We supply small laboratory vacuum benches and need our own oil-sealed, two-stage rotary vane pump to evacuate small chambers and to back turbomolecular pumps.
We are a machining and assembly shop: we don't wind motors, and we can't impregnate castings to make them tight.

1. Pumping speed of at least 2.2 m³/h on a 50 Hz supply, and a final pressure of 0.01 hPa or lower.
2. Inlet and exhaust are DN 16 ISO-KF, facing up, side by side across the pump, 61 mm apart and 172 mm above the bench. The inlet is on the left, seen from the front. Standard clamps must open by hand.
3. Four soft feet on 190 x 95 mm, the long side along the pump. The line of the ports lies 37.5 mm behind the front feet.
4. No more than 400 mm long, 145 mm wide and 215 mm high as it stands on the bench.
5. No more than 13 kg without oil. One person carries it with one hand.
6. 230 V single phase, through an IEC 60320 C14 inlet, with a switch on the pump.
7. If power fails, the vessel is shut off within half a second and no oil is drawn into it.
8. Users sometimes pump water vapour. They must be able to keep it from condensing in the oil, while the pump runs.
9. The exhaust line may stand at up to 0.4 bar over atmosphere.
10. Continuous running in rooms of 15 to 35 °C.
11. The oil level is read from the front. Oil is changed yearly with the pump on its bench.
12. Vanes and exhaust valves are replaced without removing the motor or opening the wiring.
13. 4,000 pumps a year.

**Design reasoning**

**Speed and layout**

A two-pole motor turns at about 2,850 rpm. At that speed 2.2 m³/h needs 12.9 cm³ a turn with no losses, so I want some 15% or more above that. A 39 mm rotor set 2.5 mm off centre in a 44 mm bore, with two vanes, carries two pockets of 261 mm² a turn. At 32 mm wide that is 16.7 cm³, or 2.86 m³/h. The second stage has the same section, 12 mm wide, and sweeps 6.3 cm³.

A four-pole motor would run the vanes at half the speed. For the same pumping speed its two stages would be twice as wide: 44 mm more length and about 1 kg more iron and steel. At 390 of the 400 mm allowed that would just fit, if the motor itself grew no longer, but nothing in the brief asks for the slower running, so I take two poles and direct drive through a jaw coupling.

The layout follows from service. Motor, flange, stand and pumping unit lie in one line, with the oil casing as a hood over the front end. The stand carries the ports and stays in place when the casing comes off. Two of its screws are its own, at 40 mm over the shaft, above the upper oil mark.

I first consider one casting for flange and stand. It would save a joint, but it puts cast aluminium around the vacuum passages, and we can't impregnate it. So the flange is die cast and carries only load, and the stand is milled from 6061 bar, 24 mm thick when finished, with straight drilled passages.

**Holding a gap of 0.04 mm**

Oil seals the line where rotor and bore almost touch, if the gap is about 0.04 mm. Fixing each stator on dowels would put every position error of bore, dowel and bearing into that gap. Instead only the three bearing plates slide on the 5 mm dowels. The stators have 5.5 mm holes there, are shifted against a 0.04 mm foil, and are clamped by four M5 x 100 bolts.

Stators and plates are sand-cast grey iron, bored and ground; the rotors are hardened and ground 42CrMo4. Aluminium stators would grow away from steel rotors: 11 × 10⁻⁶ × 32 mm × 60 K = 0.02 mm, a third of the 0.06 mm total end play. The vanes are phenolic laminate. Opposite vanes span 43.7 to 44 mm all round the turn, so the springs between them hardly move.

**When the power fails**

A plain check valve at the inlet can't work: at 0.01 hPa the gas pushes on a 12 mm disc with 0.0001 N. A solenoid valve would work, but takes a wire out of the terminal box and a sealed armature. The pump already needs pressure oil for its second-stage bearings, so I let that oil hold the inlet open.

Two small vanes on the shaft's end sweep about 14 cm³/s (two pockets of 30 mm² × 5 mm × 47.5 turns a second). The oil acts on the 88 mm² step of a 12/16 mm piston. After 6 mm of its 8 mm stroke the piston uncovers a spill hole. There it works against 12.8 N of spring, 11.3 N of atmosphere and about 7 N of seal friction, so the oil settles near 31/88 = 0.35 MPa, or 3.5 bar. One piece is both safety valve and relief valve.

When the shaft stops, 0.7 cm³ of oil leaves through a 0.6 mm jet at roughly 4 cm³/s, and the valve shuts in about 0.2 s. The shut piston also joins two 0.8 mm ports, which let air from above the oil into the pumping unit, so that no vacuum is left there to suck oil.

**Vapour, exhaust and oil**

For wet work a knob on the far side admits air through a 1 mm jet, about 540 l/h, into the second stage. A spring-loaded ball stops it from blowing back. The knob opens by one and a half turns, and a set screw in its groove keeps it captive.

Spring-strip flaps close the outlets. Their heads lie at least 15 mm under the lower oil mark, so the valves stay sealed. The marks stand 10 and 37 mm over the shaft, for about 0.27 and 0.43 l; the fill is 0.4 l. The exhaust passage starts 10 mm above the upper mark.

I design the casing for 0.5 bar. On the 11,000 mm² inside its O-ring that is 550 N, under 140 N for each of four M5 screws. Fins along its sides follow the die's pull and shed heat.

**Lifting, next to two clamps**

A fixed handle with finger room would fit under 215 mm. But the balance point is close behind the ports, and the handle would stand in the way of the fingers that open the clamps. I lay the handle on the motor flange: 10.5 mm proud when down, pulled up by 40 mm. With its straps inside the flange, only 74 mm would stay between the end caps, and a broad hand is about 95 mm across its four fingers. So the straps slide along the flange's sides, which leaves 100 mm. On each side two M5 screws with sleeves run in the strap's slot, guide it and stop it. The straps pass 14 mm behind the ballast knob's rim and stand about half as high as the knob, so that fingers can still turn it; a flange wide enough to take them inside would crowd it. With 120 N spread over a hand's 95 mm, midway between straps 116 mm apart, the bar sees 60 × (58 − 24) = 2,040 N mm on about 80 mm³, or 26 MPa, roughly a quarter of the strength of moist PA6-GF30.

**Making and building it**

At 4,000 a year dies pay for the casing and flange, and moulds for handle, glass frame and filler plug. These need draft and even walls; the castings also need stock on their sealing faces. Flaps, retainers, baffle, pump cover and base plate are laser cut, which wants flat blanks and plain bends. Port stubs, piston and knob are turned. The motor is bought with terminal box and capacitor; inlet, two-pole switch, coupling, seals, feet and fasteners are bought too.

The terminal box is wired first. The motor takes its hub and flange, and the flange is screwed to the base. On the stand go seal, valve and ballast knob, then the stack from bearing plate to oil pump cover, then flaps and baffle. The pump's hub is keyed on, the stand pushed onto the flange's dowels and screwed. Casing, ports, handle and filler plug follow.

**Check against the brief**

1. Speed: 2.86 m³/h swept, which leaves 23% for losses; delivered speed and final pressure are to be tested.
2. Ports: met, 61 mm apart, 153 + 19 = 172 mm high, inlet left. The lowered handle stays 2.5 mm below the clamps; opening them by hand is to be tried.
3. Feet: met, 190 x 95 mm, with the ports 37.5 mm behind the front pair.
4. Size: met, 346 x 131 x 191 mm with the knob open. The capacitor's lead is the highest point. The raised handle reaches 204 mm.
5. Mass: met by calculation, about 11.5 kg. Carrying with one hand is to be tried; the handle has 100 mm between its end caps, room for all four fingers of a broad hand.
6. Supply: met, C14 inlet and two-pole switch.
7. Power failure: 0.2 s is an estimate for warm oil, counted from when the shaft stops; its run-down comes on top. Cold oil bleeds more slowly; to be tested. Before release the whole time, with oil at 15 °C, must be worked out against the half second allowed; if it is longer, the 0.6 mm jet must be widened.
8. Vapour: ballast is fitted and works while running; its effect is to be tested.
9. Exhaust: the casing is designed for 0.5 bar; to be proved by a pressure test of every casing, since a die casting can be porous and we can't impregnate it. Ideal compression at constant temperature takes up to 0.37 × 140 kPa × 0.00079 m³/s = 41 W of the motor's 150 W; friction and heating come on top, so the motor's load at 0.4 bar has yet to be measured.
10. Continuous running at 35 °C and a cold start at 15 °C: to be tested.
11. Oil: met. The drain hole's centre is 39.5 mm above the bench, so the tray must be shallow.
12. Service: met for vanes, springs and flaps: with the oil drained, four casing screws, then two screws for baffle and flaps, and for the vanes four bolts more, because the baffle ties the two stators together. After new vanes both stators must be set to their gaps again. The first rotor stays behind, because its coupling hub sits on the other side of the stand. To change it or the shaft seal, the stand must come off too, though motor and wiring stay.
13. Volume: the processes chosen suit 4,000 a year, but that the shop can keep up isn't shown; machining and assembly times must be added up first. Setting two gaps by foil is hand work on every pump, which I accept in exchange for looser bore positions.

One more weak spot: inside the centre plate only 1.25 mm of journal separates pressure oil from the joint between the rotors, which is under vacuum. Leakage there needs watching in the first pumps. It must be worked out from the journal's 0.04 mm play before release; if it spoils the final pressure, the centre plate must be thicker, with the oil drilling further from the joint.

design.py (build123d, millimetres) builds the pieces and their assembly, and ends with product, the parts list, where each made piece names the folder of its shop programs. Part 1 of 3:

FILE: design.py
"""Two-stage oil-sealed rotary vane vacuum pump, 2.5 m3/h.

Pieces along the shaft are built with z along it, x across the pump and y up from the shaft.
"""
import math
from collections import namedtuple
from functools import cache

from build123d import *


Holes = namedtuple("Holes", "places d depth end pitch", defaults=("point", 0))  # end: point, flat, bore, ream, seat, tap or lead
UP, DOWN = (Align.CENTER, Align.CENTER, Align.MIN), (Align.CENTER, Align.CENTER, Align.MAX)
POINT = math.tan(math.radians(31))  # depth of a 118 degree drill point for each mm of radius
LEAD, LEAD_SLOPE = 0.4, math.tan(math.radians(30))  # lead-in of a bore that takes a seal
CENTRE = [(0, 0)]


def pairs(*places):
    return [(side * x, y) for x, y in places for side in (-1, 1)]


def behind(places):
    return [(-x, y) for x, y in places]


# Main sizes
AXIS = 77  # shaft over the floor
HALF, TOP, BOTTOM = 55, 76, -49  # outline of stand and casing, from the shaft
CORNERS = pairs((46.5, 67.5), (46.5, -40.5))  # casing screws
PROUD = CORNERS[0]  # this one is not sunk into the rim
PORT = 30.5
STAND_T, FLANGE_T, CASING_L = 24, 36, 116
STAND_X = -STAND_T / 2
MOTOR_X = STAND_X - FLANGE_T
FRONT_X = -STAND_X

# Base
FOOT_H, BASE_T = 5, 4
BASE_X, BASE_L, BASE_W, BASE_R = -57.5, 207, 113, 9
FEET, FOOT_HOLE = pairs((95, 47.5), (95, -47.5)), 6
LEG_Y, LEG_W, LEG_X = 47, 10, -32.5
BASE_SCREWS, BASE_HOLE = [(LEG_X - BASE_X, side * LEG_Y) for side in (-1, 1)], 6.6
SOLE = FOOT_H + BASE_T - AXIS

# Handle
HANDLE_X, HANDLE_H, LIFT = -30, 10.5, 40
GRIP = 61  # half the handle's length: 100 between the caps, for four fingers of a broad hand
CAP_W, CAP_L, BAR_W, BAR_GAP = 15, 11, 13.5, 2.5
STRAP_Y, STRAP_W, STRAP_T, STRAP_L = HALF + 2.8, 13.5, 5, 76  # the straps slide outside the flange
STOP_DROP, STOP_PITCH, SLEEVE_D, SLEEVE_L = 7, 17, 7, 6  # two sleeved screws guide each strap

# Motor flange
FLANGE_LOW, FLANGE_WALL, WEB, SKIN = -51, 3.5, 4.5, 0.5  # SKIN: machining stock on die castings
DRUM = 61  # coupling room
SPIGOT, MOTOR_BOLTS = 50, pairs((23, 23), (23, -23))  # IEC 56 B14 face, bolt circle 65
PINS = pairs((44, -20))  # dowels between flange and stand
STAND_SCREWS = pairs((41, 40))  # hold the stand to the flange with the casing off, above the oil
TIGHT, SLIP, PIN_DEPTH = 4.99, 5.02, 6.5  # ISO 2338 5 m6 is driven into TIGHT, in aluminium only, and slides in SLIP
BOSS_L = 10
HANDLE_Z = HANDLE_X - MOTOR_X
FLANGE_FRONT, FLANGE_BACK = Plane.XY.offset(FLANGE_T), Plane((0, 0, 0), (-1, 0, 0), (0, 0, -1))
FLANGE_SOLE = Plane((0, SOLE, LEG_X - MOTOR_X), (1, 0, 0), (0, -1, 0))
FLANGE_SIDES = [Plane((side * HALF, TOP - STOP_DROP, HANDLE_Z), (0, 1, 0), (side, 0, 0)) for side in (-1, 1)]
FLANGE_HOLES = [Holes([*CORNERS, *STAND_SCREWS], 5, BOSS_L + 2, "tap", 0.8), Holes(PINS, TIGHT, PIN_DEPTH, "ream")]
MOTOR_HOLES = Holes(MOTOR_BOLTS, 5.5, WEB + 2)
LEG_HOLES = Holes(pairs((LEG_Y, 0)), 6, 14, "tap", 1)
STOP_HOLES = Holes([(0, 0), (-STOP_PITCH, 0)], 5, 8.5, "tap", 0.8)

# Pumping unit: it turns clockwise seen from the sight glass; the rotors seal at -x, with the intakes above and the outlets below
BORE, ROTOR, OFFSET = 44, 39, 2.5  # sweeps 16.7 and 6.3 cm3 a turn
STAGE_1, STAGE_2 = 32, 12
BEARING_T, CENTRE_T, END_T, COVER_T = 12, 16, 14, 3.9
STAGE_1_X = FRONT_X + BEARING_T
CENTRE_X = STAGE_1_X + STAGE_1
STAGE_2_X = CENTRE_X + CENTRE_T
END_X = STAGE_2_X + STAGE_2
COVER_X = END_X + END_T
JOURNAL, PLAY, END_PLAY = 12, 0.04, 0.03  # PLAY is also the sealing gap
BOLTS, DOWELS = [(-26.5, -19.5), (16, -24), (28, 9), (-3, 36)], [(-13, -22.5), (28, -10.5)]
INTAKE, AIR_WAY, BALL_AT = (-16, 24), (0, -26.5), (22, 0)
GALLERY = (19.5, 21)  # pressure oil, to the second rotor's bearing and the safety valve
DEGASSER = (-25, 0)  # joins both bearings of the first rotor to the vacuum between the stages, so that only degassed oil reaches the first stage
UNIT_CORNERS, UNIT_WALL = [BOLTS[0], AIR_WAY, BOLTS[1], DOWELS[1], BOLTS[2], GALLERY, BOLTS[3], (-17, 30), (BOLTS[0][0], 16)], 5.5
UNIT_SIDE = UNIT_WALL - BOLTS[0][0]
INTAKE_WAY, INTAKE_W = [INTAKE, (-14, 17), (-7.5, 21)], 10
OUTLET_WAY, OUTLET_W, OUTLET_DEPTH = [(-16.5, -8), (-24, -9)], 5, 10
TRANSFER_WAY, TRANSFER_DEPTH = [OUTLET_WAY[1], DEGASSER, (-23.5, 12), INTAKE], 6
BALLAST_WAY, BALLAST_W = [AIR_WAY, (0, 1 - BORE / 2)], 2
INTAKE_DEPTH = {STAGE_1: 20, STAGE_2: 7}
BOLT_HOLES, OIL_HOLE, AIR_HOLE = Holes(BOLTS, 5.5, None), Holes([GALLERY], 4, None), Holes([AIR_WAY], 3, None)
SECOND_STATOR_HOLES = [BOLT_HOLES, OIL_HOLE, Holes(DOWELS, 5.5, None)]  # clear of the dowels: a stator is shifted to its sealing gap, then the bolts clamp it
FIRST_STATOR_HOLES = [*SECOND_STATOR_HOLES, Holes([AIR_WAY, DEGASSER], 3, None)]
BEARING_HOLES = [Holes(DOWELS, SLIP, None, "ream"), Holes(CENTRE, JOURNAL, None, "ream")]
PLATE_HOLES = [BOLT_HOLES, OIL_HOLE, AIR_HOLE, *BEARING_HOLES, Holes([INTAKE], 9, None)]
DEGASSER_ENDS = Holes([DEGASSER], 3, BEARING_T / 2 + 1), Holes(behind([DEGASSER]), 3, 10)  # in the bearing plate's front and the centre plate's back
CROSS_WAYS = [(DEGASSER, UNIT_SIDE, BEARING_T / 2), (DEGASSER, UNIT_SIDE, 9), (GALLERY, math.hypot(*GALLERY) + UNIT_WALL, 13)]  # through, from, z: plugged drillings to the bearings
SEAT, SEAT_FROM, FLAP_BACK, FLAP_SCREW, FLAP_L = 30.5, -15.5, 6, 12, 22  # the flaps' heads lie 15 under the lowest oil level
SEAT_HOLES = [Holes(CENTRE, 4, 8, "tap", 0.7), Holes([(0, -FLAP_L)], 5, 16)]
FLAP_T, FLAP_W, FLAP_NECK, RETAINER_T, RETAINER_BEND, SCREW_HOLE = 0.3, 9, 4, 2, 5, 4.5
RETAINER_HEEL, RETAINER_FLAT, RETAINER_R, RETAINER_ARM = 5, 7, 4, 19
FLAP_XS = [CENTRE_X - FLAP_BACK, END_X - FLAP_BACK]
BAFFLE_T, BAFFLE_R, BAFFLE_UP, BAFFLE_DOWN, BAFFLE_ROOF, BAFFLE_ENDS = 1, 1, 33, 5, 8, (-20, 48)
BAFFLE_HOLES = [(0, 0), (FLAP_XS[1] - FLAP_XS[0], 0)]

# Rotors and vanes
SLOT, SLOT_FLOOR, VANE_H, SPRING_HOLE, SPRING_SEAT = 5, 6.5, 12.7, 3.3, 6
VANE_T, VANE_PLAY = SLOT - 0.05, 0.04  # at each end: warm laminate grows more than iron
SPRINGS = {STAGE_1: (8, 24), STAGE_2: (6,)}
VANE_SPRING = dict(wire=0.35, outer=3, active_coils=40, free_length=36, fitted_length=BORE - 2 * (VANE_H - SPRING_SEAT))
SHAFT_END, HUB_X, KEY, KEY_L, KEY_DEPTH = 9, -8, 3, 10, 1.8
SHOULDER, KEY_Z = HUB_X - STAGE_1_X, HUB_X - STAGE_1_X - 5.8
TONGUE, TONGUE_PLAY, TONGUE_L, SOCKET_END = 4, 0.1, 5, STAGE_1 + 10
TONGUE_ROOT = SOCKET_END + 0.5 - STAGE_1 - CENTRE_T
SHAFT_TIP = STAGE_2 + END_T - 0.05
RJ, RR = (JOURNAL - PLAY) / 2, ROTOR / 2 - PLAY
FIRST_ROTOR = [(4, SHOULDER - 14), (SHAFT_END / 2, SHOULDER - 13.5), (SHAFT_END / 2, SHOULDER), (5.1, SHOULDER), (RJ, SHOULDER + 2), (RJ, END_PLAY),
               (RR, END_PLAY), (RR, STAGE_1 - END_PLAY), (RJ, STAGE_1 - END_PLAY), (RJ, SOCKET_END - 0.4), (RJ - 0.3, SOCKET_END)]
SECOND_ROTOR = [(RJ - 0.3, TONGUE_ROOT - TONGUE_L), (RJ, TONGUE_ROOT - TONGUE_L + 0.4), (RJ, END_PLAY), (RR, END_PLAY), (RR, STAGE_2 - END_PLAY), (RJ, STAGE_2 - END_PLAY),
                (RJ, SHAFT_TIP - 0.4), (RJ - 0.3, SHAFT_TIP)]
JOURNAL_GROOVE = (11, -BEARING_T / 2 - 1, 2)  # takes the oil that creeps in from the seal room to the degasser

# Oil pump: two sprung vanes give 13 cm3/s, of which the safety valve bleeds 6 and spills the rest
OIL_BORE, OIL_OFFSET, OIL_DEPTH, OIL_SLOT, OIL_VANE_H = 14, 0.96, 5, 4, 6
OIL_VANE_T, OIL_SEAT = OIL_SLOT - 0.05, Holes(CENTRE, 2.5, 3.5, "flat")
OIL_TIP = math.sqrt((OIL_BORE / 2 - OIL_VANE_T / 2) ** 2 - OIL_OFFSET**2) + OIL_VANE_T / 2  # from the shaft, with the slot level
OIL_SPRING = dict(wire=0.35, outer=2.3, active_coils=9, free_length=11, fitted_length=2 * (OIL_TIP - OIL_VANE_H + OIL_SEAT.depth))
OIL_WAY_W, OIL_WAY_DEPTH = 3, 2.5
PICKUP, PICKUP_D, MESH_D, MESH_T = (0, -17), 12, 15, 0.5
OIL_PORT = [(4.5, -5), (7.5, -2)]  # ends level with the vanes' tips, so that one of them always parts the two ports
OIL_WAYS = [[*OIL_PORT, (13, -2), GALLERY], [*behind(OIL_PORT[::-1]), (-4, -15)]]  # pressure side, suction side
OIL_POCKETS = [(PICKUP, PICKUP_D, OIL_WAY_DEPTH), (PICKUP, MESH_D + 0.2, MESH_T)]

# Stand
STAND_FRONT, STAND_BACK = Plane.XY.offset(STAND_T), FLANGE_BACK
STAND_TOP = Plane((0, TOP, STAND_T / 2), (1, 0, 0), (0, 1, 0))
STAND_NEAR, STAND_FAR = [Plane((side * HALF, 0, STAND_T / 2), (0, 1, 0), (side, 0, 0)) for side in (-1, 1)]
VALVE = INTAKE[1]  # height of the safety valve's bore and the side plug
VALVE_SEAT, PISTON_D, PISTON_BIG, STROKE = -22, 12, 16, 8
SPILL, VALVE_VENT = (28.5, VALVE), (40, VALVE)  # the piston uncovers the spill at 6 of its stroke, which limits the oil to 3.6 bar, or 5 when cold
EXHAUST, RETURN, BLOCK_SCREW = (PORT, 52.5), (14.5, 57), 4.5
BREATHER, STANDPIPE, AIR_PORTS = (BLOCK_SCREW, RETURN[1]), (BLOCK_SCREW, 33), [(2, VALVE), (-7.5, VALVE)]  # the shut piston lets air from above the oil through these into the intake
VENT_WAYS = [[STANDPIPE, AIR_PORTS[0]], [AIR_PORTS[1], INTAKE]]
STAND_WAYS = [[BALL_AT, AIR_WAY], [(0, 0), (-16, 0)]]  # ballast air past the ball's spring, drain of the seal room
SUMP_WAY, SUMP_W, SUMP_DEPTH = [(-37, -5), (-37, 5), (-23, 5), (-23, -5), (-37, -5)], 18, 18  # a pocket that adds to the sump
HUB_ROOM, HUB_ROOM_DEPTH, SEAL_OD, SEAL_W, FELT_T = 34, 5, 22, 7, 3  # shaft seal 12 x 22 x 7
SEAL_DEPTH = HUB_ROOM_DEPTH + FELT_T + SEAL_W
RIM_LAND, RIM_GROOVE, RIM_DEPTH = 3.2, 3, 1.5  # for a cord of 2
RING_AT, RING_GROOVE, RING_W, RING_DEPTH = (-13.5, VALVE), 18, 2, 1.15  # round intake and air port, for a cord of 1.5
BALL_DEPTH, BALLAST_SEAT, KNOB_STOP = 7.5, 25, 7.3
STAND_FRONT_HOLES = [Holes([*CORNERS, *STAND_SCREWS], 5.5, None), Holes(BOLTS, 5, 12, "tap", 0.8), Holes(DOWELS, TIGHT, 7.5, "ream"), Holes([EXHAUST], 10, 12), Holes([INTAKE], 9, 10)]
STAND_WAY_HOLES = [Holes([GALLERY, SPILL, VALVE_VENT], 4, 7), Holes([RETURN, BREATHER], 4.5, 12), Holes([BALL_AT], 4.5, BALL_DEPTH), Holes([BALL_AT], 1.5, 12),
                   Holes([STANDPIPE], 2, 12), Holes(AIR_PORTS, 0.8, 7)]  # the piston's ring passes the air ports unharmed
STAND_BACK_HOLES = [Holes(CENTRE, 16, None), Holes(CENTRE, SEAL_OD, SEAL_DEPTH, "bore"), Holes(CENTRE, SEAL_OD, HUB_ROOM_DEPTH, "lead"), Holes(PINS, SLIP, PIN_DEPTH, "ream")]
KNOB_STOP_HOLE = Holes(behind([(HALF - KNOB_STOP, 0)]), 3, 9.5, "tap", 0.5)
STUB_SEATS = [Holes(pairs((PORT, 0)), 16, 19.5, "tap", 1), Holes(pairs((PORT, 0)), 17, 6, "bore"), Holes(pairs((PORT, 0)), 17, 0, "lead")]
STAND_TOP_HOLES = [Holes([(-PORT, 0)], 10, TOP - VALVE), Holes([(RETURN[0], 0)], 3, TOP - RETURN[1] + 1), Holes([(RETURN[0], 0)], 7.6, RING_DEPTH, "flat"),
                   Holes([(BLOCK_SCREW, 0)], 5, 9, "tap", 0.8), Holes([(BLOCK_SCREW, 0)], 4.2, TOP - STANDPIPE[1])]
STAND_NEAR_HOLES = [Holes([(VALVE, 0)], 10, 10, "tap", 1), Holes([(VALVE, 0)], 8, HALF + VALVE_SEAT + 1)]
VALVE_HOLES = [Holes([(VALVE, 0)], 18, 13, "tap", 1.5), Holes([(VALVE, 0)], PISTON_BIG, 36, "ream"), Holes([(VALVE, 0)], PISTON_D, HALF - VALVE_SEAT - 1, "seat"), Holes([(VALVE, 0)], PISTON_D, 38.2, "lead")]
BALLAST_HOLES = [Holes(CENTRE, 8, BALLAST_SEAT - 3, "tap", 1), Holes(CENTRE, 10, 12.5, "bore"), Holes(CENTRE, 10, 0, "lead"), Holes(CENTRE, 4, HALF - BALL_AT[0] + 1)]

# Port stub: DN 16 ISO-KF, 30 outside, rim 3, back at 15 degrees, recess 17.2 x 2.5
STUB_H, STUB_IN, KF_R, TUBE_R = 19, 17.5, 15, 10
STUB = [(7.3, -STUB_IN), (8, 0.7 - STUB_IN), (8, -5.5), (8.2, -5.5), (8.47, -4.9), (8.47, 0), (TUBE_R, 0), (TUBE_R, STUB_H - 3 - (KF_R - TUBE_R) * math.tan(math.radians(15))), (KF_R, STUB_H - 3), (KF_R, STUB_H)]
STRAINER_SEAT, STUB_BORE = 14, 12.2
STUB_KEY, STUB_KEY_DEPTH = 12.1, 10  # socket for a hexagon key of 12
STUB_INSIDE = [(8.6, STUB_H), (8.6, STUB_H - 2.5), (7.5, STUB_H - 2.5), (7.5, STRAINER_SEAT), (STUB_BORE / 2, STRAINER_SEAT)]
STUB_GROOVES = [(14.5, -7.5, 2), (14.6, -3.6, 2)]  # root, from, width: thread relief, O-ring

# Safety valve piston, from the start of its seat
PISTON_END, PISTON_POCKET = 58.5, Holes(CENTRE, 10, 20, "flat")
PISTON = [(3.5, -3.5), (3.8, -3.2), (3.8, 1.7), (5.6, 1.7), (5.98, 2.2), (5.98, 42.5), (7.6, 42.5), (7.98, 43), (7.98, 53), (7, 53), (7, PISTON_END)]
PISTON_GROOVES, PISTON_RING = [(7, -0.45, 2.15), (9.5, 12, 2), (11, 14, 11.5)], 0.8  # seat ring, sliding ring, air way behind it
JET_FACE, JET = Plane((PISTON_D / 2, 0, 41.3), z_dir=(1, 0, 0)), Holes(CENTRE, 0.6, 2)  # bleeds the oil into the spring's room, so that the valve shuts 0.2 s after the pump stops
VALVE_SPRING = dict(wire=0.8, outer=9, active_coils=16, free_length=49, fitted_length=PISTON_POCKET.depth + STROKE)  # 10 N shut, against 7 N of the sliding ring's friction

# Gas ballast valve, from the stand's far side
KNOB_D, KNOB_H, KNOB_LIFT = 18, 10, 1.5
KNOB = [(1.6, -27.1), (1.9, -26.8), (1.9, -24.5), (3, -24.5), (3, -20.5), (3.4, -20.5), (4, -19.9), (4, -12), (4.7, -12), (4.96, -11.6), (4.96, 0), (KNOB_D / 2, 0), (KNOB_D / 2, KNOB_H - 0.6), (KNOB_D / 2 - 0.6, KNOB_H)]
KNOB_GROOVES, KNOB_RING = [(3, -26.1, 1.6), (6.5, -14, 2), (7.6, -4.6, 2), (7, -KNOB_STOP - KNOB_STOP_HOLE.d / 2 - KNOB_LIFT, 4.7)], -25.2
KNOB_HOLE, AIR_JET, AIR_JET_Z = Holes(CENTRE, 3, KNOB_H + 23), 1, -22.3  # the jet passes 540 l/h
BALL = 4
BALL_Z = BALL_DEPTH + 4.5 / 2 * POINT - BALL / 2 / math.cos(math.radians(31))
BALL_SPRING = dict(wire=0.2, outer=3.6, active_coils=6, free_length=6.2, fitted_length=BALL_Z - 1.2)

# Oil return block, from the middle of the deck; a KF clamp comes down to 13 over the deck
BLOCK_L, BLOCK_W, BLOCK_T, BLOCK_STEP, BLOCK_H, FITTING_Z = 19.5, 20, 5, 9.5, 11, 6
BLOCK = [(0, 0), (BLOCK_L, 0), (BLOCK_L, BLOCK_H), (BLOCK_STEP, BLOCK_H), (BLOCK_STEP, BLOCK_T), (0, BLOCK_T)]
BLOCK_SOLE, BLOCK_FRONT = Plane((0, 0, 0), (0, 1, 0), (0, 0, -1)), Plane((BLOCK_W / 2, RETURN[0], FITTING_Z), z_dir=(1, 0, 0))
BLOCK_HOLES, FITTING_HOLE = [Holes([(BLOCK_SCREW, 0)], 5.5, BLOCK_T + 1), Holes([(RETURN[0], 0)], 3, FITTING_Z)], Holes(CENTRE, 5, 8, "tap", 0.8)

# Oil casing: the sump holds 0.27 l at the lower mark and 0.43 l at the upper
RIM_T, NOSE, CASING_WALL = 8, CASING_L - 0.5, 4
NOSE_HALF, NOSE_BOTTOM, FIN_PITCH, FIN_MIDDLE = 50, -47.5, 7, 13
KEEL_GAPS, KEEL_RIB = pairs(*[(8.5 + k * FIN_PITCH, 0) for k in range(4)]), 2.5
SIGHT, WINDOW = (-26.5, 15), (60, 12)
SIGHT_SCREWS = pairs((13.3, -32.3), (13.3, 0), (13.3, 32.3))
FRAME_W, FRAME_H, FRAME_R, FRAME_T, MARKS = 38, 81, 7, 6, (-5, 22)
GLASS, GLASS_T, GLASS_GAP, PEEP = (70, 20), 3, 0.25, (59, 10)  # PEEP: the slot behind the glass
GLASS_RING, GLASS_CORD, GLASS_GROOVE, GLASS_GROOVE_DEPTH = (65, 15.5), 2.4, 3, 1.55
DRAIN = (0, -37.5)
FILLER_Z, FILLER_SEAT, FILLER_D, FILLER_H, FILLER_THREAD, FILLER_L = 99.5, 70.4, 20, 5.5, 14, 7
CASING_FACE, CASING_NOSE = FLANGE_BACK, Plane.XY.offset(CASING_L)
CASING_TOP = Plane((0, FILLER_SEAT, FILLER_Z), (1, 0, 0), (0, 1, 0))
CORNER_HOLES, SUNK = Holes(CORNERS, 5.5, RIM_T + 0.5), 5
SIGHT_HOLES = Holes([(SIGHT[0] + x, SIGHT[1] + y) for x, y in SIGHT_SCREWS], 3, 7, "tap", 0.5)
DRAIN_HOLE, FILLER_HOLE = Holes([DRAIN], 10, 10, "tap", 1), Holes(CENTRE, FILLER_THREAD, 10, "tap", 1.5)

# Motor, bought with its terminal box and capacitor
MOTOR_R, MOTOR_FLAT, FRAME_CORE, MOTOR_L, COWL_L = 66.5, 61.5, 54, 122, 40
BOX_Z, CAPACITOR = -68, (0, 82.5, -134)
BOX_SOLE = Plane((0, MOTOR_FLAT, BOX_Z), (0, 0, 1), (0, 1, 0))
SPOUT, SPOUT_L, SPOUT_DEPTH = Rot(0, 0, 162) * Location(Plane((18, 0, -42.5), z_dir=(1, 0, 0))), 9, 14  # grips the capacitor's lead, 18 degrees above level

# Terminal box, built upright from the middle of its sole
BOX_L, BOX_W, BOX_H, BOX_WALL, PANEL, ENTRY_Z = 72, 76, 29.5, 2, 1.5, 15.5
LID_H, LID_SEAT, LID_SCREWS = 6.5, 2.2, pairs((30, 32), (30, -32))
KNOCK_OUTS, KNOCK_OUT_D, RECESS = [Plane((BOX_L / 2, y, ENTRY_Z), z_dir=(1, 0, 0)) for y in (-15, 15)], 18, 5
INLET_FACE, INLET_SCREWS, INLET_T = Plane((0, -BOX_W / 2, ENTRY_Z), (1, 0, 0), (0, -1, 0)), pairs((20, 0)), 3
INLET_PINS = {"N": (-7, 2), "L": (7, 2), "PE": (0, -2)}  # IEC 60320 C14, earth pin down
INLET_RIM, TAB, TAB_L = (23, 15), (0.8, 4.8), 7.5
SWITCH_FACE, SWITCH_CUT, SWITCH_DEPTH = Plane((-10, BOX_W / 2, ENTRY_Z), (0, 0, 1), (0, 1, 0)), (19.2, 22), 12.5
SWITCH_TABS, PIVOT, ROCK = {"N": (7, -5.5), "L": (7, 5.5), "N1": (0, -5.5), "L1": (0, 5.5)}, 1, 20
LEAD_IN, LEAD_D, GROMMET_HOLE, GROMMET_SEAT = Plane((-BOX_L / 2, -16, ENTRY_Z), z_dir=(-1, 0, 0)), 5, 8, 15  # entry of the capacitor's lead
CLIP_T, CLIP_REACH = 1.2, 10.5
CLIP = Pos(-19.5, LEAD_IN.origin.Y, LEAD_IN.origin.Z - LEAD_D / 2 - CLIP_T)
STRIP, POLES, POLE_SCREWS = Pos(19.5, 9, 8), {"U1": (-4, 0), "Z1": (4, 0)}, pairs((4, 4.2), (4, -4.2))
STRIP_L, STRIP_W, POLE_H, POLE_Z, POLE_BORE = 15, 16.5, 6.4, 3.4, 2.8
WELL, WELL_D, WELL_DEPTH = (6, 16), 11, 8  # the winding's leads come up here
EARTH, EARTH_BOSS, EARTH_HOLE = Pos(-23, 10.5, 3), 10, Holes(CENTRE, 4, 10, "tap", 0.7)  # a bare boss of the frame
LUG_T, LOCK_T = 0.8, 0.9  # the earth wire's ring terminal and its lock washer


def steps(hole, through):
    """The diameters and depths that make up a hole, in the order in which they are cut."""
    depth = through + 2 + 2 * hole.pitch if hole.depth is None else hole.depth
    if hole.end == "tap":
        return [("point", hole.d - hole.pitch, depth + 3 * hole.pitch), ("tap", hole.d, depth)]
    if hole.end == "ream":
        return [("point", round(hole.d - (0.2 if hole.d <= 13 else 0.5), 1), depth + 1), ("ream", hole.d, depth)]
    if hole.end == "seat":
        return [("flat", hole.d - 0.2, depth + 1), ("ream", hole.d, depth)]
    if hole.end == "bore":
        return [("flat", hole.d - 0.5, depth), ("bore", hole.d, depth)]
    return [(hole.end, hole.d, depth)]


def sink(face, *holes, through=0):
    """Sinks holes into a face of the piece that is being built."""
    for hole in holes:
        for end, d, depth in steps(hole, through):
            with Locations(face), Locations(*hole.places):
                if end != "lead":
                    Cylinder(d / 2, depth, align=DOWN, mode=Mode.SUBTRACT)
                with Locations((0, 0, -depth)):
                    if end == "point":
                        Cone(0, d / 2, d / 2 * POINT, align=DOWN, mode=Mode.SUBTRACT)
                    if end == "lead":
                        Cone(d / 2 - LEAD, d / 2 + 3 * LEAD, 4 * LEAD / LEAD_SLOPE, mode=Mode.SUBTRACT)


def channel(way, width):
    with BuildSketch() as track:
        for a, b in zip(way, way[1:]):
            SlotCenterPoint((Vector(a) + Vector(b)) / 2, b, width)
    return track.sketch


def turned(profile, *grooves):
    """A solid of revolution from (radius, z) points, with grooves (root, from, width)."""
    with BuildPart() as round_piece:
        with BuildSketch(Plane.XZ):
            Polygon((0, profile[0][1]), *profile, (0, profile[-1][1]), align=None)
            for root, z, width in grooves:
                with Locations((root / 2, z)):
                    Rectangle(root, width, align=Align.MIN, mode=Mode.SUBTRACT)
        revolve(axis=Axis.Z)
    return round_piece.part


def make_base_plate():
    with BuildPart() as plate:
        with BuildSketch():
            RectangleRounded(BASE_L, BASE_W, BASE_R)
            with Locations(*FEET):
                Circle(FOOT_HOLE / 2, mode=Mode.SUBTRACT)
            with Locations(*BASE_SCREWS):
                Circle(BASE_HOLE / 2, mode=Mode.SUBTRACT)
        extrude(amount=BASE_T)
    return plate.part


def edges_at(piece, z):
    return piece.edges().filter_by_position(Axis.Z, z - 0.01, z + 0.01)


def leg_cores():
    with BuildPart() as cores:
        with Locations(FLANGE_SOLE.offset(2 * SKIN)), Locations(*pairs((LEG_Y, 4))), GridLocations(0, 8, 1, 4):
            Cone(1.8, 2.35, 17, align=DOWN)
    return cores.part


@cache
def flange_casting():
    """A frame with its web toward the stand and a drum that carries the motor."""
    half, top, inner = HALF + 2 * SKIN, TOP + 2 * SKIN, HALF - FLANGE_WALL
    with BuildPart() as flange:
        with BuildSketch(Plane.XY.offset(-SKIN)) as outline:
            with Locations((0, FLANGE_LOW)):
                Rectangle(2 * half, top - FLANGE_LOW, align=(Align.CENTER, Align.MIN))
            with Locations(*pairs((LEG_Y, SOLE - 2 * SKIN))):
                Rectangle(LEG_W + 2 * SKIN, 20, align=(Align.CENTER, Align.MIN))
            fillet(outline.vertices(), 1)
        extrude(amount=FLANGE_T + 2 * SKIN, taper=0.8)
        with BuildSketch(Plane.XY.offset(-SKIN)):  # the hollow round the drum
            with Locations((0, (TOP + FLANGE_LOW) / 2)):
                RectangleRounded(2 * inner, TOP - FLANGE_LOW - 2 * FLANGE_WALL, 3)
        extrude(amount=FLANGE_T - WEB + SKIN, taper=1.1, mode=Mode.SUBTRACT)
        with BuildSketch(Plane.XY.offset(-SKIN)):
            RectangleRounded(DRUM + 2 * FLANGE_WALL - 1, DRUM + 2 * FLANGE_WALL - 1, 10)
        extrude(amount=FLANGE_T - 1, taper=-1.1)
        fillet(edges_at(flange, FLANGE_T - WEB), 1.2)
        with BuildSketch(Plane.XY.offset(FLANGE_T - BOSS_L)):  # screw and dowel bosses
            with Locations(*CORNERS, *STAND_SCREWS, *PINS):
                Circle(5.5)
        extrude(amount=BOSS_L - 1, taper=-3)
        with BuildSketch(Plane.XY.offset(HANDLE_Z - 6)):  # pads for the handle's stop screws
            with Locations(*pairs((inner - 0.5, TOP - STOP_DROP), (inner - 0.5, TOP - STOP_DROP - STOP_PITCH))):
                RectangleRounded(5, 10, 1)
        extrude(amount=FLANGE_T - HANDLE_Z + 4, taper=-1.5)
        with BuildSketch(Plane.XY.offset(FLANGE_T + SKIN)):
            RectangleRounded(DRUM + 1, DRUM + 1, 7.5)
        extrude(amount=WEB - FLANGE_T - SKIN, taper=1.1, mode=Mode.SUBTRACT)
        fillet(edges_at(flange, WEB), 1.2)
        with Locations((0, 0, -SKIN)):
            Cone(SPIGOT / 2 - 0.8, SPIGOT / 2 - 0.4, WEB + SKIN, align=UP, mode=Mode.SUBTRACT)
        with Locations(FLANGE_FRONT.offset(SKIN)), Locations(*CORNERS, *STAND_SCREWS, *PINS):  # cored leads of the holes
            Cone(1.5, 1.95, BOSS_L - 1, align=DOWN, mode=Mode.SUBTRACT)
        add(leg_cores(), mode=Mode.SUBTRACT)
    return flange.part


def make_motor_flange():
    with BuildPart() as flange:
        add(flange_casting())
        with Locations((0, (TOP + SOLE) / 2)):  # milled on six sides
            Box(2 * HALF, TOP - SOLE, FLANGE_T, align=UP, mode=Mode.INTERSECT)
        Cylinder(SPIGOT / 2, WEB, align=UP, mode=Mode.SUBTRACT)
        sink(FLANGE_FRONT, *FLANGE_HOLES)
        sink(FLANGE_BACK, MOTOR_HOLES)
        sink(FLANGE_SOLE, LEG_HOLES)
        for side in FLANGE_SIDES:
            sink(side, STOP_HOLES)
    return flange.part


def handle_slot(side):
    with BuildPart() as slot:
        with BuildSketch(Plane((0, side * (STRAP_Y - STRAP_T / 2), -STOP_DROP - (LIFT + STOP_PITCH) / 2), (0, 0, 1), (0, side, 0))):
            SlotOverall(LIFT + STOP_PITCH + SLEEVE_D, SLEEVE_D + 0.2)
        extrude(amount=40, taper=-0.5)
    return slot.part


@cache
def make_handle():
    ends = [(0, side * (GRIP - CAP_L / 2)) for side in (-1, 1)]
    with BuildPart() as cap:
        with BuildSketch():
            RectangleRounded(CAP_W, CAP_L, 2.5)
        extrude(amount=HANDLE_H, taper=2)
        with BuildSketch(Plane.XZ) as crown:
            Rectangle(CAP_W + 1, HANDLE_H, align=(Align.CENTER, Align.MIN))
            fillet(crown.vertices().group_by(Axis.Y)[-1], 6)
        extrude(amount=CAP_L, both=True, mode=Mode.INTERSECT)
    with BuildPart() as handle:
        with BuildSketch(Plane.XZ) as bar:
            with Locations((0, BAR_GAP)):
                Trapezoid(BAR_W, HANDLE_H - BAR_GAP - 0.4, 88, align=(Align.CENTER, Align.MIN))
            fillet(bar.vertices().group_by(Axis.Y)[-1], 4.5)
        extrude(amount=GRIP - CAP_L + 3, both=True)
        with Locations(*ends):
            add(cap.part)
        with BuildSketch(Plane.YZ) as side:
            Rectangle(2 * GRIP, HANDLE_H + 0.2, align=(Align.CENTER, Align.MIN))
            fillet(side.vertices().group_by(Axis.Y)[-1], 4)
        extrude(amount=CAP_W, both=True, mode=Mode.INTERSECT)
        with BuildSketch():  # hollow underneath
            RectangleRounded(BAR_W - 6, 2 * GRIP - 6, 1.5)
        extrude(amount=HANDLE_H - 3.5, taper=3, mode=Mode.SUBTRACT)
        with BuildSketch(Plane.XY.offset(BAR_GAP)):  # rib, for four times the pump's weight
            Rectangle(2.6, 2 * STRAP_Y)
        extrude(amount=HANDLE_H - BAR_GAP - 3, taper=-2)
        with BuildSketch(Plane.XY.offset(HANDLE_H - 3.3)):  # straps that slide on the flange's sides
            with Locations((0, -STRAP_Y), (0, STRAP_Y)):
                RectangleRounded(STRAP_W, STRAP_T, 1.6)
        extrude(amount=3.3 - HANDLE_H - STRAP_L, taper=0.5)
        add([handle_slot(side) for side in (-1, 1)], mode=Mode.SUBTRACT)
    return handle.part


def casing_section(half, low, crown, roof_r, keel_half, keel, notch, corner=0):
    """Arched roof, flat sides, and a keel between two notches."""
    shoulder = crown - roof_r + math.sqrt(roof_r**2 - half**2)
    with BuildSketch() as section:
        with BuildLine():
            Polyline((-half, shoulder), (-half, low), (-keel_half, low), (-keel_half, keel), (keel_half, keel), (keel_half, low), (half, low), (half, shoulder))
            ThreePointArc((half, shoulder), (0, crown), (-half, shoulder))
        make_face()
        inward = lambda v: abs(abs(v.X) - keel_half) + abs(v.Y - low) < 0.01
        rest = [v for v in section.vertices() if not inward(v)]
        fillet([v for v in section.vertices() if inward(v)], notch)
        if corner:
            fillet([v for v in section.vertices() if any((Vector(v) - Vector(w)).length < 0.01 for w in rest)], corner)
    return section.face()


def casing_mouth(grow=0):
    return casing_section(47.5 + grow, -27 - grow, 69.5 + grow, 75 + grow, 32 + grow, -42.5 - grow, 9 - grow, 4 + grow)


def make_stand():
    with BuildPart() as stand:
        with Locations((0, (TOP + BOTTOM) / 2)):
            Box(2 * HALF, TOP - BOTTOM, STAND_T, align=UP)
        with BuildSketch(STAND_FRONT):
            add(casing_mouth(RIM_LAND + RIM_GROOVE / 2))
            add(casing_mouth(RIM_LAND - RIM_GROOVE / 2), mode=Mode.SUBTRACT)
        extrude(amount=-RIM_DEPTH, mode=Mode.SUBTRACT)
        with BuildSketch(STAND_FRONT):
            with Locations(RING_AT):
                Circle((RING_GROOVE + RING_W) / 2)
                Circle((RING_GROOVE - RING_W) / 2, mode=Mode.SUBTRACT)
            add([channel(way, RING_W) for way in VENT_WAYS])
        extrude(amount=-RING_DEPTH, mode=Mode.SUBTRACT)
        with BuildSketch(STAND_FRONT):
            add([channel(way, OIL_WAY_W) for way in STAND_WAYS])
        extrude(amount=-RIM_DEPTH, mode=Mode.SUBTRACT)
        with BuildSketch(STAND_FRONT):
            Polygon(*SUMP_WAY[:0:-1], align=None)
            offset(amount=SUMP_W / 2)
        extrude(amount=-SUMP_DEPTH, mode=Mode.SUBTRACT)
        Cylinder(HUB_ROOM / 2, HUB_ROOM_DEPTH, align=UP, mode=Mode.SUBTRACT)
        sink(STAND_BACK, *STAND_BACK_HOLES, KNOB_STOP_HOLE, through=STAND_T)
        sink(STAND_FRONT, *STAND_FRONT_HOLES, *STAND_WAY_HOLES, through=STAND_T)
        sink(STAND_TOP, *STUB_SEATS, *STAND_TOP_HOLES)
        sink(STAND_NEAR, *STAND_NEAR_HOLES)
        sink(STAND_FAR, *VALVE_HOLES, *BALLAST_HOLES)
    return stand.part


def fin_gap(root, nose):
    """A round-bottomed gap between two fins, open toward +x: (floor, width at the floor) at each end."""
    with BuildPart() as gap:
        for z, (floor, wide) in ((3.5, root), (CASING_L + 2, nose)):
            with BuildSketch(Plane.XY.offset(z)) as section:
                Polygon((floor, -wide / 2), (floor + 7, -wide / 2 - 1.6), (floor + 7, wide / 2 + 1.6), (floor, wide / 2), align=None)
                fillet(section.vertices().group_by(Axis.X)[0], 0.5 * wide)
        loft(ruled=True)
    return gap.part


@cache
def casing_casting():
    with BuildPart() as sides:  # the drafted planes of sides, top and bottom
        for z, half, top, bottom in ((-SKIN, HALF, TOP, BOTTOM), (NOSE, NOSE_HALF, TOP - 2, NOSE_BOTTOM)):
            with BuildSketch(Plane.XY.offset(z)):
                with Locations((0, (top + bottom) / 2)):
                    Rectangle(2 * half, top - bottom)
        loft(ruled=True)
    with BuildPart() as room:
        with BuildSketch():
            add(casing_mouth())
        with BuildSketch(Plane.XY.offset(NOSE - CASING_WALL)):
            add(casing_section(44, -24.5, 67.3, 64, 30, -40.5, 9, 4))
        loft(ruled=True)
        fillet(room.edges().group_by(Axis.Z)[-1], 1.5)
        with BuildSketch():
            add(casing_mouth())
        extrude(amount=-SKIN)
        with BuildSketch(Plane.XY.offset(NOSE - 11.5)):  # bosses for the sight glass screws
            with Locations(*SIGHT_HOLES.places):
                Circle(3.2)
        extrude(amount=9, taper=-3, mode=Mode.SUBTRACT)
        with BuildSketch(Plane.XY.offset(NOSE - 7)):  # drain boss
            with Locations(DRAIN):
                Circle(8)
        extrude(amount=4, taper=-5, mode=Mode.SUBTRACT)
        with BuildSketch(Plane.XY.offset(FILLER_Z - 11)):  # filler pad
            with Locations((0, FILLER_SEAT - 3)):
                RectangleRounded(22, 6, 2)
        extrude(amount=25, taper=-1.5, mode=Mode.SUBTRACT)
    with BuildPart() as casing:
        with BuildSketch(Plane.XY.offset(RIM_T - 1)):
            add(casing_section(55.5, -31, 75.4, 86, 36.5, -52, 5))
        with BuildSketch(Plane.XY.offset(NOSE)):
            add(casing_section(51, -28.5, 71, 76, 35.5, -50, 7))
        loft(ruled=True)
        with Locations((0, 0, -SKIN)):
            Box(200, 200, RIM_T + SKIN, align=UP)
        add(sides.part, mode=Mode.INTERSECT)
        fillet(casing.edges().group_by(Axis.Z)[-1], 1.5)
        side_gap, keel_gap = fin_gap((51, 2.6), (47.4, 3)), fin_gap((46.5, 2.2), (44.7, 3.5))
        for turn in (0, 180):
            with Locations(Location((0, FIN_MIDDLE), turn)), GridLocations(0, FIN_PITCH, 1, 11):
                add(side_gap, mode=Mode.SUBTRACT)
        with Locations(*[Location(place, -90) for place in KEEL_GAPS]):
            add(keel_gap, mode=Mode.SUBTRACT)
        for z, wide, bottom in ((-SKIN, 11, BOTTOM), (NOSE, 8, NOSE_BOTTOM)):  # rib under the drain plug
            with BuildSketch(Plane.XY.offset(z)):
                with Locations((0, bottom)):
                    RectangleRounded(wide, 2 * KEEL_RIB, 1)
        loft(ruled=True)
        with BuildSketch(Plane.XY.offset(NOSE)):  # pads for sight glass and drain plug
            with Locations(SIGHT):
                RectangleRounded(FRAME_W, FRAME_H, FRAME_R)
            with Locations(DRAIN):
                Circle(7.5)
        extrude(amount=CASING_L - NOSE + SKIN, taper=5)
        with Locations(*[(x, y, RIM_T - SUNK) for x, y in CORNERS[1:]]):
            Cone(4.5, 4.8, SUNK, align=UP, mode=Mode.SUBTRACT)
        add(room.part, mode=Mode.SUBTRACT)
    return casing.part


def glass_ring(grow=0):
    with BuildSketch() as ring:
        SlotOverall(GLASS_RING[0] + grow, GLASS_RING[1] + grow, rotation=90)
    return ring.face()


def make_oil_casing():
    with BuildPart() as casing:
        add(casing_casting())
        Box(200, 200, CASING_L, align=UP, mode=Mode.INTERSECT)  # joint face and pads are milled
        with BuildSketch(CASING_NOSE):
            with Locations(SIGHT):
                SlotOverall(*PEEP, rotation=90)
        extrude(amount=-CASING_WALL - 1, mode=Mode.SUBTRACT)
        with BuildSketch(CASING_NOSE):
            with Locations(SIGHT):
                add(glass_ring(GLASS_GROOVE))
                add(glass_ring(-GLASS_GROOVE), mode=Mode.SUBTRACT)
        extrude(amount=-GLASS_GROOVE_DEPTH, mode=Mode.SUBTRACT)
        sink(CASING_NOSE, SIGHT_HOLES, DRAIN_HOLE)
        sink(CASING_FACE, CORNER_HOLES)
        with Locations(CASING_TOP):
            Cylinder(FILLER_D / 2 + 0.5, 5, align=UP, mode=Mode.SUBTRACT)
        sink(CASING_TOP, FILLER_HOLE)
    return casing.part


def make_sight_glass():
    with BuildPart() as glass:
        with BuildSketch():
            SlotOverall(*GLASS, rotation=90)
        extrude(amount=GLASS_T)
    return glass.part


def frame_openings():
    """Window and screw holes, which open toward the front."""
    with BuildPart() as openings:
        with BuildSketch(Plane.XY.offset(GLASS_T + GLASS_GAP)):
            SlotOverall(*WINDOW, rotation=90)
        extrude(amount=FRAME_T, taper=-10)
        with Locations(*SIGHT_SCREWS):
            Cone(1.65, 1.75, FRAME_T, align=UP)
    return openings.part


@cache
def make_glass_frame():
    with BuildPart() as frame:
        with BuildSketch():
            RectangleRounded(FRAME_W, FRAME_H, FRAME_R)
        extrude(amount=FRAME_T, taper=2)
        fillet(frame.edges().group_by(Axis.Z)[-1], 1)
        with BuildSketch():  # seat of the glass
            SlotOverall(GLASS[0] + 0.6, GLASS[1] + 0.6, rotation=90)
        extrude(amount=GLASS_T + GLASS_GAP, taper=1, mode=Mode.SUBTRACT)
        with BuildSketch():  # cored between the screws
            with Locations(*pairs((14.6, -16), (14.6, 16))):
                RectangleRounded(4, 23, 1.5)
        extrude(amount=FRAME_T - 2.4, taper=2, mode=Mode.SUBTRACT)
        with BuildSketch(Plane.XY.offset(FRAME_T)):  # lowest and highest oil level
            with Locations(*[(0, y) for y in MARKS]):
                Rectangle(FRAME_W - 3, 1.2)
        extrude(amount=0.5, taper=15)
        add(frame_openings(), mode=Mode.SUBTRACT)
    return frame.part


@cache
def make_filler_plug():
    with BuildPart() as plug:
        Cone(FILLER_D / 2, FILLER_D / 2 - 0.2, FILLER_H, align=UP)
        fillet(plug.edges().group_by(Axis.Z)[-1], 1)
        with BuildSketch():  # O-ring groove
            Circle(FILLER_THREAD / 2 + 2)
        extrude(amount=RING_DEPTH, taper=2, mode=Mode.SUBTRACT)
        with Locations((0, 0, RING_DEPTH)):
            Cylinder(FILLER_THREAD / 2, FILLER_L + RING_DEPTH, align=DOWN)
        with Locations((0, 0, -FILLER_L)):  # hollow
            Cone(4.3, 4, FILLER_L + 1.5, align=UP, mode=Mode.SUBTRACT)
        with BuildSketch(Plane.XY.offset(FILLER_H)):
            Rectangle(2.2, 14)
        extrude(amount=-2, taper=3, mode=Mode.SUBTRACT)
    return plug.part


def make_port_stub():
    with BuildPart() as stub:
        add(turned(STUB, *STUB_GROOVES))
        add(turned([*STUB_INSIDE, (STUB_BORE / 2, STUB[0][1])]), mode=Mode.SUBTRACT)
        with BuildSketch(Plane.XY.offset(STRAINER_SEAT)):
            RegularPolygon(STUB_KEY / 2, 6, major_radius=False)
        extrude(amount=-STUB_KEY_DEPTH, mode=Mode.SUBTRACT)
    return stub.part


def make_return_block():
    with BuildPart() as block:
        with BuildSketch(Plane.YZ):
            Polygon(*BLOCK, align=None)
        extrude(amount=BLOCK_W / 2, both=True)
        sink(BLOCK_SOLE, *BLOCK_HOLES)
        sink(BLOCK_FRONT, FITTING_HOLE)
    return block.part


def unit_outline():
    with BuildSketch() as outline:
        Polygon(*UNIT_CORNERS, align=None)
        offset(amount=UNIT_WALL)
    return outline.face()


def unit_slice(thick, holes):
    """A layer of the pumping unit, with its bolt and dowel holes and the oil gallery."""
    with BuildPart() as layer:
        extrude(unit_outline(), thick, dir=(0, 0, 1))
        sink(Plane.XY.offset(thick), *holes, through=thick)
    return layer.part


def cross_way(through, reach, z):
    """The face and the holes of a drilling from the rim, through a gallery, to the bearing."""
    out = Vector(through).normalized()
    return Plane(out * reach + Vector(0, 0, z), z_dir=out), Holes(CENTRE, 3, 5, "tap", 0.5), Holes(CENTRE, 2.5, reach - 5.5)


def seat_face(width):
    return Plane((-SEAT, FLAP_SCREW, width - FLAP_BACK), (0, 0, 1), (-1, 0, 0))


def make_bearing_plate():
    with BuildPart() as plate:
        add(unit_slice(BEARING_T, [*PLATE_HOLES, DEGASSER_ENDS[0]]))
        sink(*cross_way(*CROSS_WAYS[0]))
    return plate.part


def make_centre_plate():
    with BuildPart() as plate:
        add(unit_slice(CENTRE_T, PLATE_HOLES))
        extrude(channel(TRANSFER_WAY, OUTLET_W), TRANSFER_DEPTH, dir=(0, 0, 1), mode=Mode.SUBTRACT)
        sink(FLANGE_BACK, DEGASSER_ENDS[1])
        for way in CROSS_WAYS[1:]:
            sink(*cross_way(*way))
    return plate.part


def make_end_plate():
    with BuildPart() as plate:
        add(unit_slice(END_T, [BOLT_HOLES, OIL_HOLE, *BEARING_HOLES]))
        for place, d, depth in [((0, OIL_OFFSET), OIL_BORE, OIL_DEPTH), *OIL_POCKETS]:
            with Locations((*place, END_T)):
                Cylinder(d / 2, depth, align=DOWN, mode=Mode.SUBTRACT)
        with BuildSketch(Plane.XY.offset(END_T)):
            add([channel(way, OIL_WAY_W) for way in OIL_WAYS])
        extrude(amount=-OIL_WAY_DEPTH, mode=Mode.SUBTRACT)
    return plate.part


def stator(width, holes):
    with BuildPart() as ring:
        add(unit_slice(width, holes))
        with Locations((OFFSET, 0)):
            Cylinder(BORE / 2, width, align=UP, mode=Mode.SUBTRACT)
        extrude(channel(INTAKE_WAY, INTAKE_W), INTAKE_DEPTH[width], dir=(0, 0, 1), mode=Mode.SUBTRACT)
        with Locations((-SEAT, SEAT_FROM)):
            Box(5, BORE, width, align=(Align.MAX, Align.MIN, Align.MIN), mode=Mode.SUBTRACT)
        sink(seat_face(width), *SEAT_HOLES)
    return ring.part


def make_first_stator():
    with BuildPart() as ring:
        add(stator(STAGE_1, FIRST_STATOR_HOLES))
        with BuildSketch(Plane.XY.offset(STAGE_1)):
            add(channel(OUTLET_WAY, OUTLET_W))
        extrude(amount=-OUTLET_DEPTH, mode=Mode.SUBTRACT)
    return ring.part


def make_second_stator():
    with BuildPart() as ring:
        add(stator(STAGE_2, SECOND_STATOR_HOLES))
        extrude(channel(BALLAST_WAY, BALLAST_W), BALLAST_W, dir=(0, 0, 1), mode=Mode.SUBTRACT)
    return ring.part


def make_oil_pump_cover():
    return unit_slice(COVER_T, [BOLT_HOLES, Holes([PICKUP], PICKUP_D, None)])


def rotor(profile, width, *grooves):
    with BuildPart() as drum:
        add(turned(profile, *grooves))
        with Locations(*pairs((SLOT_FLOOR + ROTOR / 2, 0))):
            Box(ROTOR, SLOT, width, align=UP, mode=Mode.SUBTRACT)
        with Locations(*[(0, 0, z) for z in SPRINGS[width]]):
            Cylinder(SPRING_HOLE / 2, ROTOR, rotation=(0, 90, 0), mode=Mode.SUBTRACT)
    return drum.part


def make_first_rotor():
    with BuildPart() as drum:
        add(rotor(FIRST_ROTOR, STAGE_1, JOURNAL_GROOVE))
        with Locations((0, 0, SOCKET_END)):  # takes the second rotor's tongue
            Box(JOURNAL, TONGUE, TONGUE_L, align=DOWN, mode=Mode.SUBTRACT)
        with BuildSketch(Plane((0, SHAFT_END / 2, KEY_Z), (0, 0, 1), (0, 1, 0))):  # DIN 6885 keyway
            SlotOverall(KEY_L, KEY)
        extrude(amount=-KEY_DEPTH, mode=Mode.SUBTRACT)
    return drum.part


def make_second_rotor():
    with BuildPart() as drum:
        add(rotor(SECOND_ROTOR, STAGE_2))
        with Locations(*[(0, side * (TONGUE - TONGUE_PLAY + JOURNAL) / 2, TONGUE_ROOT) for side in (-1, 1)]):
            Box(JOURNAL, JOURNAL, TONGUE_L, align=DOWN, mode=Mode.SUBTRACT)
        with Locations((0, 0, SHAFT_TIP)):
            Box(JOURNAL, OIL_SLOT, OIL_DEPTH, align=DOWN, mode=Mode.SUBTRACT)
    return drum.part


def vane_outline(high, thick):
    with BuildSketch() as outline:
        with BuildLine():
            tip = high - thick / 2
            Polyline((tip, thick / 2), (0, thick / 2), (0, -thick / 2), (tip, -thick / 2))
            ThreePointArc((tip, -thick / 2), (high, 0), (tip, thick / 2))
        make_face()
    return outline.face()


def spring_seats(width):
    return Holes([(z - width / 2, 0) for z in SPRINGS[width]], SPRING_HOLE, SPRING_SEAT, "flat")


VANE_BACK = Plane((0, 0, 0), (0, 0, 1), (-1, 0, 0))
FIRST_VANE, SECOND_VANE = [(VANE_H, VANE_T, width / 2 - VANE_PLAY, spring_seats(width)) for width in (STAGE_1, STAGE_2)]
OIL_VANE = (OIL_VANE_H, OIL_VANE_T, OIL_DEPTH / 2 - END_PLAY, OIL_SEAT)


def vane(high, thick, half, seats):
    with BuildPart() as blade:
        extrude(vane_outline(high, thick), half, both=True)
        sink(VANE_BACK, seats)
    return blade.part


def make_first_vane():
    return vane(*FIRST_VANE)


def make_second_vane():
    return vane(*SECOND_VANE)

def make_oil_vane():
    return vane(*OIL_VANE)


def make_exhaust_flap():
    with BuildPart() as flap:
        with BuildSketch() as outline:
            Rectangle(FLAP_W, FLAP_W + 1)
            Rectangle(FLAP_NECK, FLAP_L, align=(Align.CENTER, Align.MAX))
            with Locations((0, -FLAP_L)):
                Circle(FLAP_W / 2)
            fillet([v for v in outline.vertices() if v.Y > -FLAP_L], 1)
            Circle(SCREW_HOLE / 2, mode=Mode.SUBTRACT)
        extrude(amount=FLAP_T)
    return flap.part


def strip_section(before, radius, angle, after, thick):
    """The section of a strip that runs along x to the origin and there bends up."""
    pivot, out = Axis((0, radius + thick, 0), (0, 0, 1)), lambda x, y, turn: Vertex(x, y, 0).rotate(pivot, turn).center()
    with BuildSketch() as section:
        with BuildLine():
            Polyline((0, 0), (-before, 0), (-before, thick), (0, thick))
            Polyline(out(0, 0, angle), out(after, 0, angle), out(after, thick, angle), out(0, thick, angle))
            for y in (0, thick):
                ThreePointArc((0, y), out(0, y, angle / 2), out(0, y, angle))
        make_face()
    return section.face()


def make_flap_retainer():
    with BuildPart() as retainer:
        with BuildSketch(Plane((0, -RETAINER_FLAT, 0), (0, -1, 0), (-1, 0, 0))):
            add(strip_section(RETAINER_HEEL + RETAINER_FLAT, RETAINER_R, RETAINER_BEND, RETAINER_ARM, RETAINER_T))
        extrude(amount=FLAP_W / 2, both=True)
        Hole(SCREW_HOLE / 2)
    return retainer.part


def make_oil_baffle():
    with BuildPart() as baffle:
        with BuildSketch(Plane.YZ.offset(BAFFLE_ENDS[0])):
            with Locations((BAFFLE_UP, 0)):
                add(strip_section(BAFFLE_UP + BAFFLE_DOWN, BAFFLE_R, 90, BAFFLE_ROOF, BAFFLE_T))
        extrude(amount=BAFFLE_ENDS[1] - BAFFLE_ENDS[0])
        with Locations(*BAFFLE_HOLES):
            Hole(SCREW_HOLE / 2)
    return baffle.part


def make_valve_piston():
    with BuildPart() as piston:
        add(turned(PISTON, *PISTON_GROOVES))
        sink(Plane.XY.offset(PISTON_END), PISTON_POCKET)
        sink(JET_FACE, JET)
    return piston.part


def make_ballast_knob():
    with BuildPart() as knob:
        add(turned(KNOB, *KNOB_GROOVES))
        sink(Plane.XY.offset(KNOB_H), KNOB_HOLE)
        with Locations(Plane.YZ), Locations((0, AIR_JET_Z)):
            Cylinder(AIR_JET / 2, 5, align=UP, mode=Mode.SUBTRACT)
    return knob.part


def tube(outer, inner, length):
    with BuildPart() as sleeve:
        Cylinder(outer / 2, length, align=UP)
        Hole(inner / 2)
    return sleeve.part


def make_felt_ring():
    return tube(SEAL_OD, JOURNAL, FELT_T)


def coil(spring):
    return tube(spring["outer"], spring["outer"] - 2 * spring["wire"], spring["fitted_length"])


def make_vane_spring():
    return coil(VANE_SPRING)


def make_oil_vane_spring():
    return coil(OIL_SPRING)


def make_valve_spring():
    return coil(VALVE_SPRING)


def make_ball_spring():
    return coil(BALL_SPRING)


# Bought parts

def socketed(profile, key, deep):
    with BuildPart() as part:
        add(turned(profile))
        with BuildSketch(Plane.XY.offset(profile[-1][1])):
            RegularPolygon(key / 2, 6, major_radius=False)
        extrude(amount=-deep, mode=Mode.SUBTRACT)
    return part.part


def shank(d, length):
    return [(0.38 * d, -length), (d / 2, 0.12 * d - length), (d / 2, 0)]


def cap_screw(d, length):  # ISO 4762
    head, key = {4: (7, 3), 5: (8.5, 4)}[d]
    return socketed([*shank(d, length), (head / 2, 0), (head / 2, 0.9 * d), (0.45 * head, d)], key, 0.55 * d)


def button_screw(d, length):  # ISO 7380
    head, key = {3: (5.7, 2), 5: (9.5, 3), 6: (10.5, 4)}[d]
    return socketed([*shank(d, length), (head / 2, 0), (head / 2, 0.08 * d), (0.45 * head, 0.22 * d), (0.35 * head, 0.42 * d), (0.22 * head, 0.55 * d)], key, 0.35 * d)


def pan_screw(d, length):  # ISO 7049 tapping screw, or ISO 7045 in M4
    head, high = {2.9: (5.5, 2.4), 3.5: (6.6, 2.9), 4: (8, 3.1)}[d]
    stem = shank(d, length) if d == 4 else [(0.1 * d, -length), (d / 2, 0.8 * d - length), (d / 2, 0)]
    with BuildPart() as screw:
        add(turned([*stem, (head / 2, 0), (head / 2, high / 2), (0.44 * head, 0.8 * high), (0.32 * head, high)]))
        with Locations((0, 0, high)), PolarLocations(0, 2, 0, 180):
            Box(head / 2, d / 5, high, mode=Mode.SUBTRACT)
    return screw.part


def set_screw(d, length):  # ISO 4026
    return socketed(shank(d, length), d / 2, 0.39 * length)


def screw_plug(d, pitch, length, collar, thick, key):  # DIN 908
    neck = d / 2 - 0.8 * pitch
    return socketed([(neck, -length), (d / 2, 0.7 * pitch - length), (d / 2, -1.5 * pitch), (neck, -1.5 * pitch), (neck, 0), (collar / 2, 0), (collar / 2, thick - 0.5), (collar / 2 - 0.5, thick)], key, key - 0.5)


def dowel(length):  # ISO 2338, 5 across
    return turned([(2, 0), (2.5, 0.5), (2.5, length - 0.5), (2, length)])


def o_ring(bore, cord):
    return Torus((bore + cord) / 2, cord / 2)


def laid_o_ring(outline, cord):
    path = outline.outer_wire()
    with BuildPart() as ring:
        with BuildSketch(Plane(path @ 0, z_dir=path % 0)):
            Circle(cord / 2)
        sweep(path=path)
    return ring.part


def make_shaft_seal():
    with BuildPart() as seal:
        with BuildSketch(Plane.XZ):
            Polygon((7.5, 0), (10.6, 0), (11.1, 0.7), (11.1, 6.3), (10.6, 7), (9.6, 7), (9.6, 2), (8.2, 2), (8.4, 6.6), (7.4, 6.6), (5.8, 5), (7.4, 2), align=None)
        revolve(axis=Axis.Z)
    return seal.part


def make_key():
    with BuildPart() as key:
        with BuildSketch():
            SlotOverall(KEY_L, KEY)
        extrude(amount=KEY)
    return key.part


def jaws(count, start, inner, z, high, play):
    half = math.radians(22.5 - play)
    with BuildPart() as ring:
        with BuildSketch(Plane.XY.offset(z)):
            with PolarLocations(0, count, start):
                Polygon((0, 0), (30, -30 * math.tan(half)), (30, 30 * math.tan(half)), align=None)
            Circle(15, mode=Mode.INTERSECT)
            Circle(inner, mode=Mode.SUBTRACT)
        extrude(amount=high)
    return ring.part
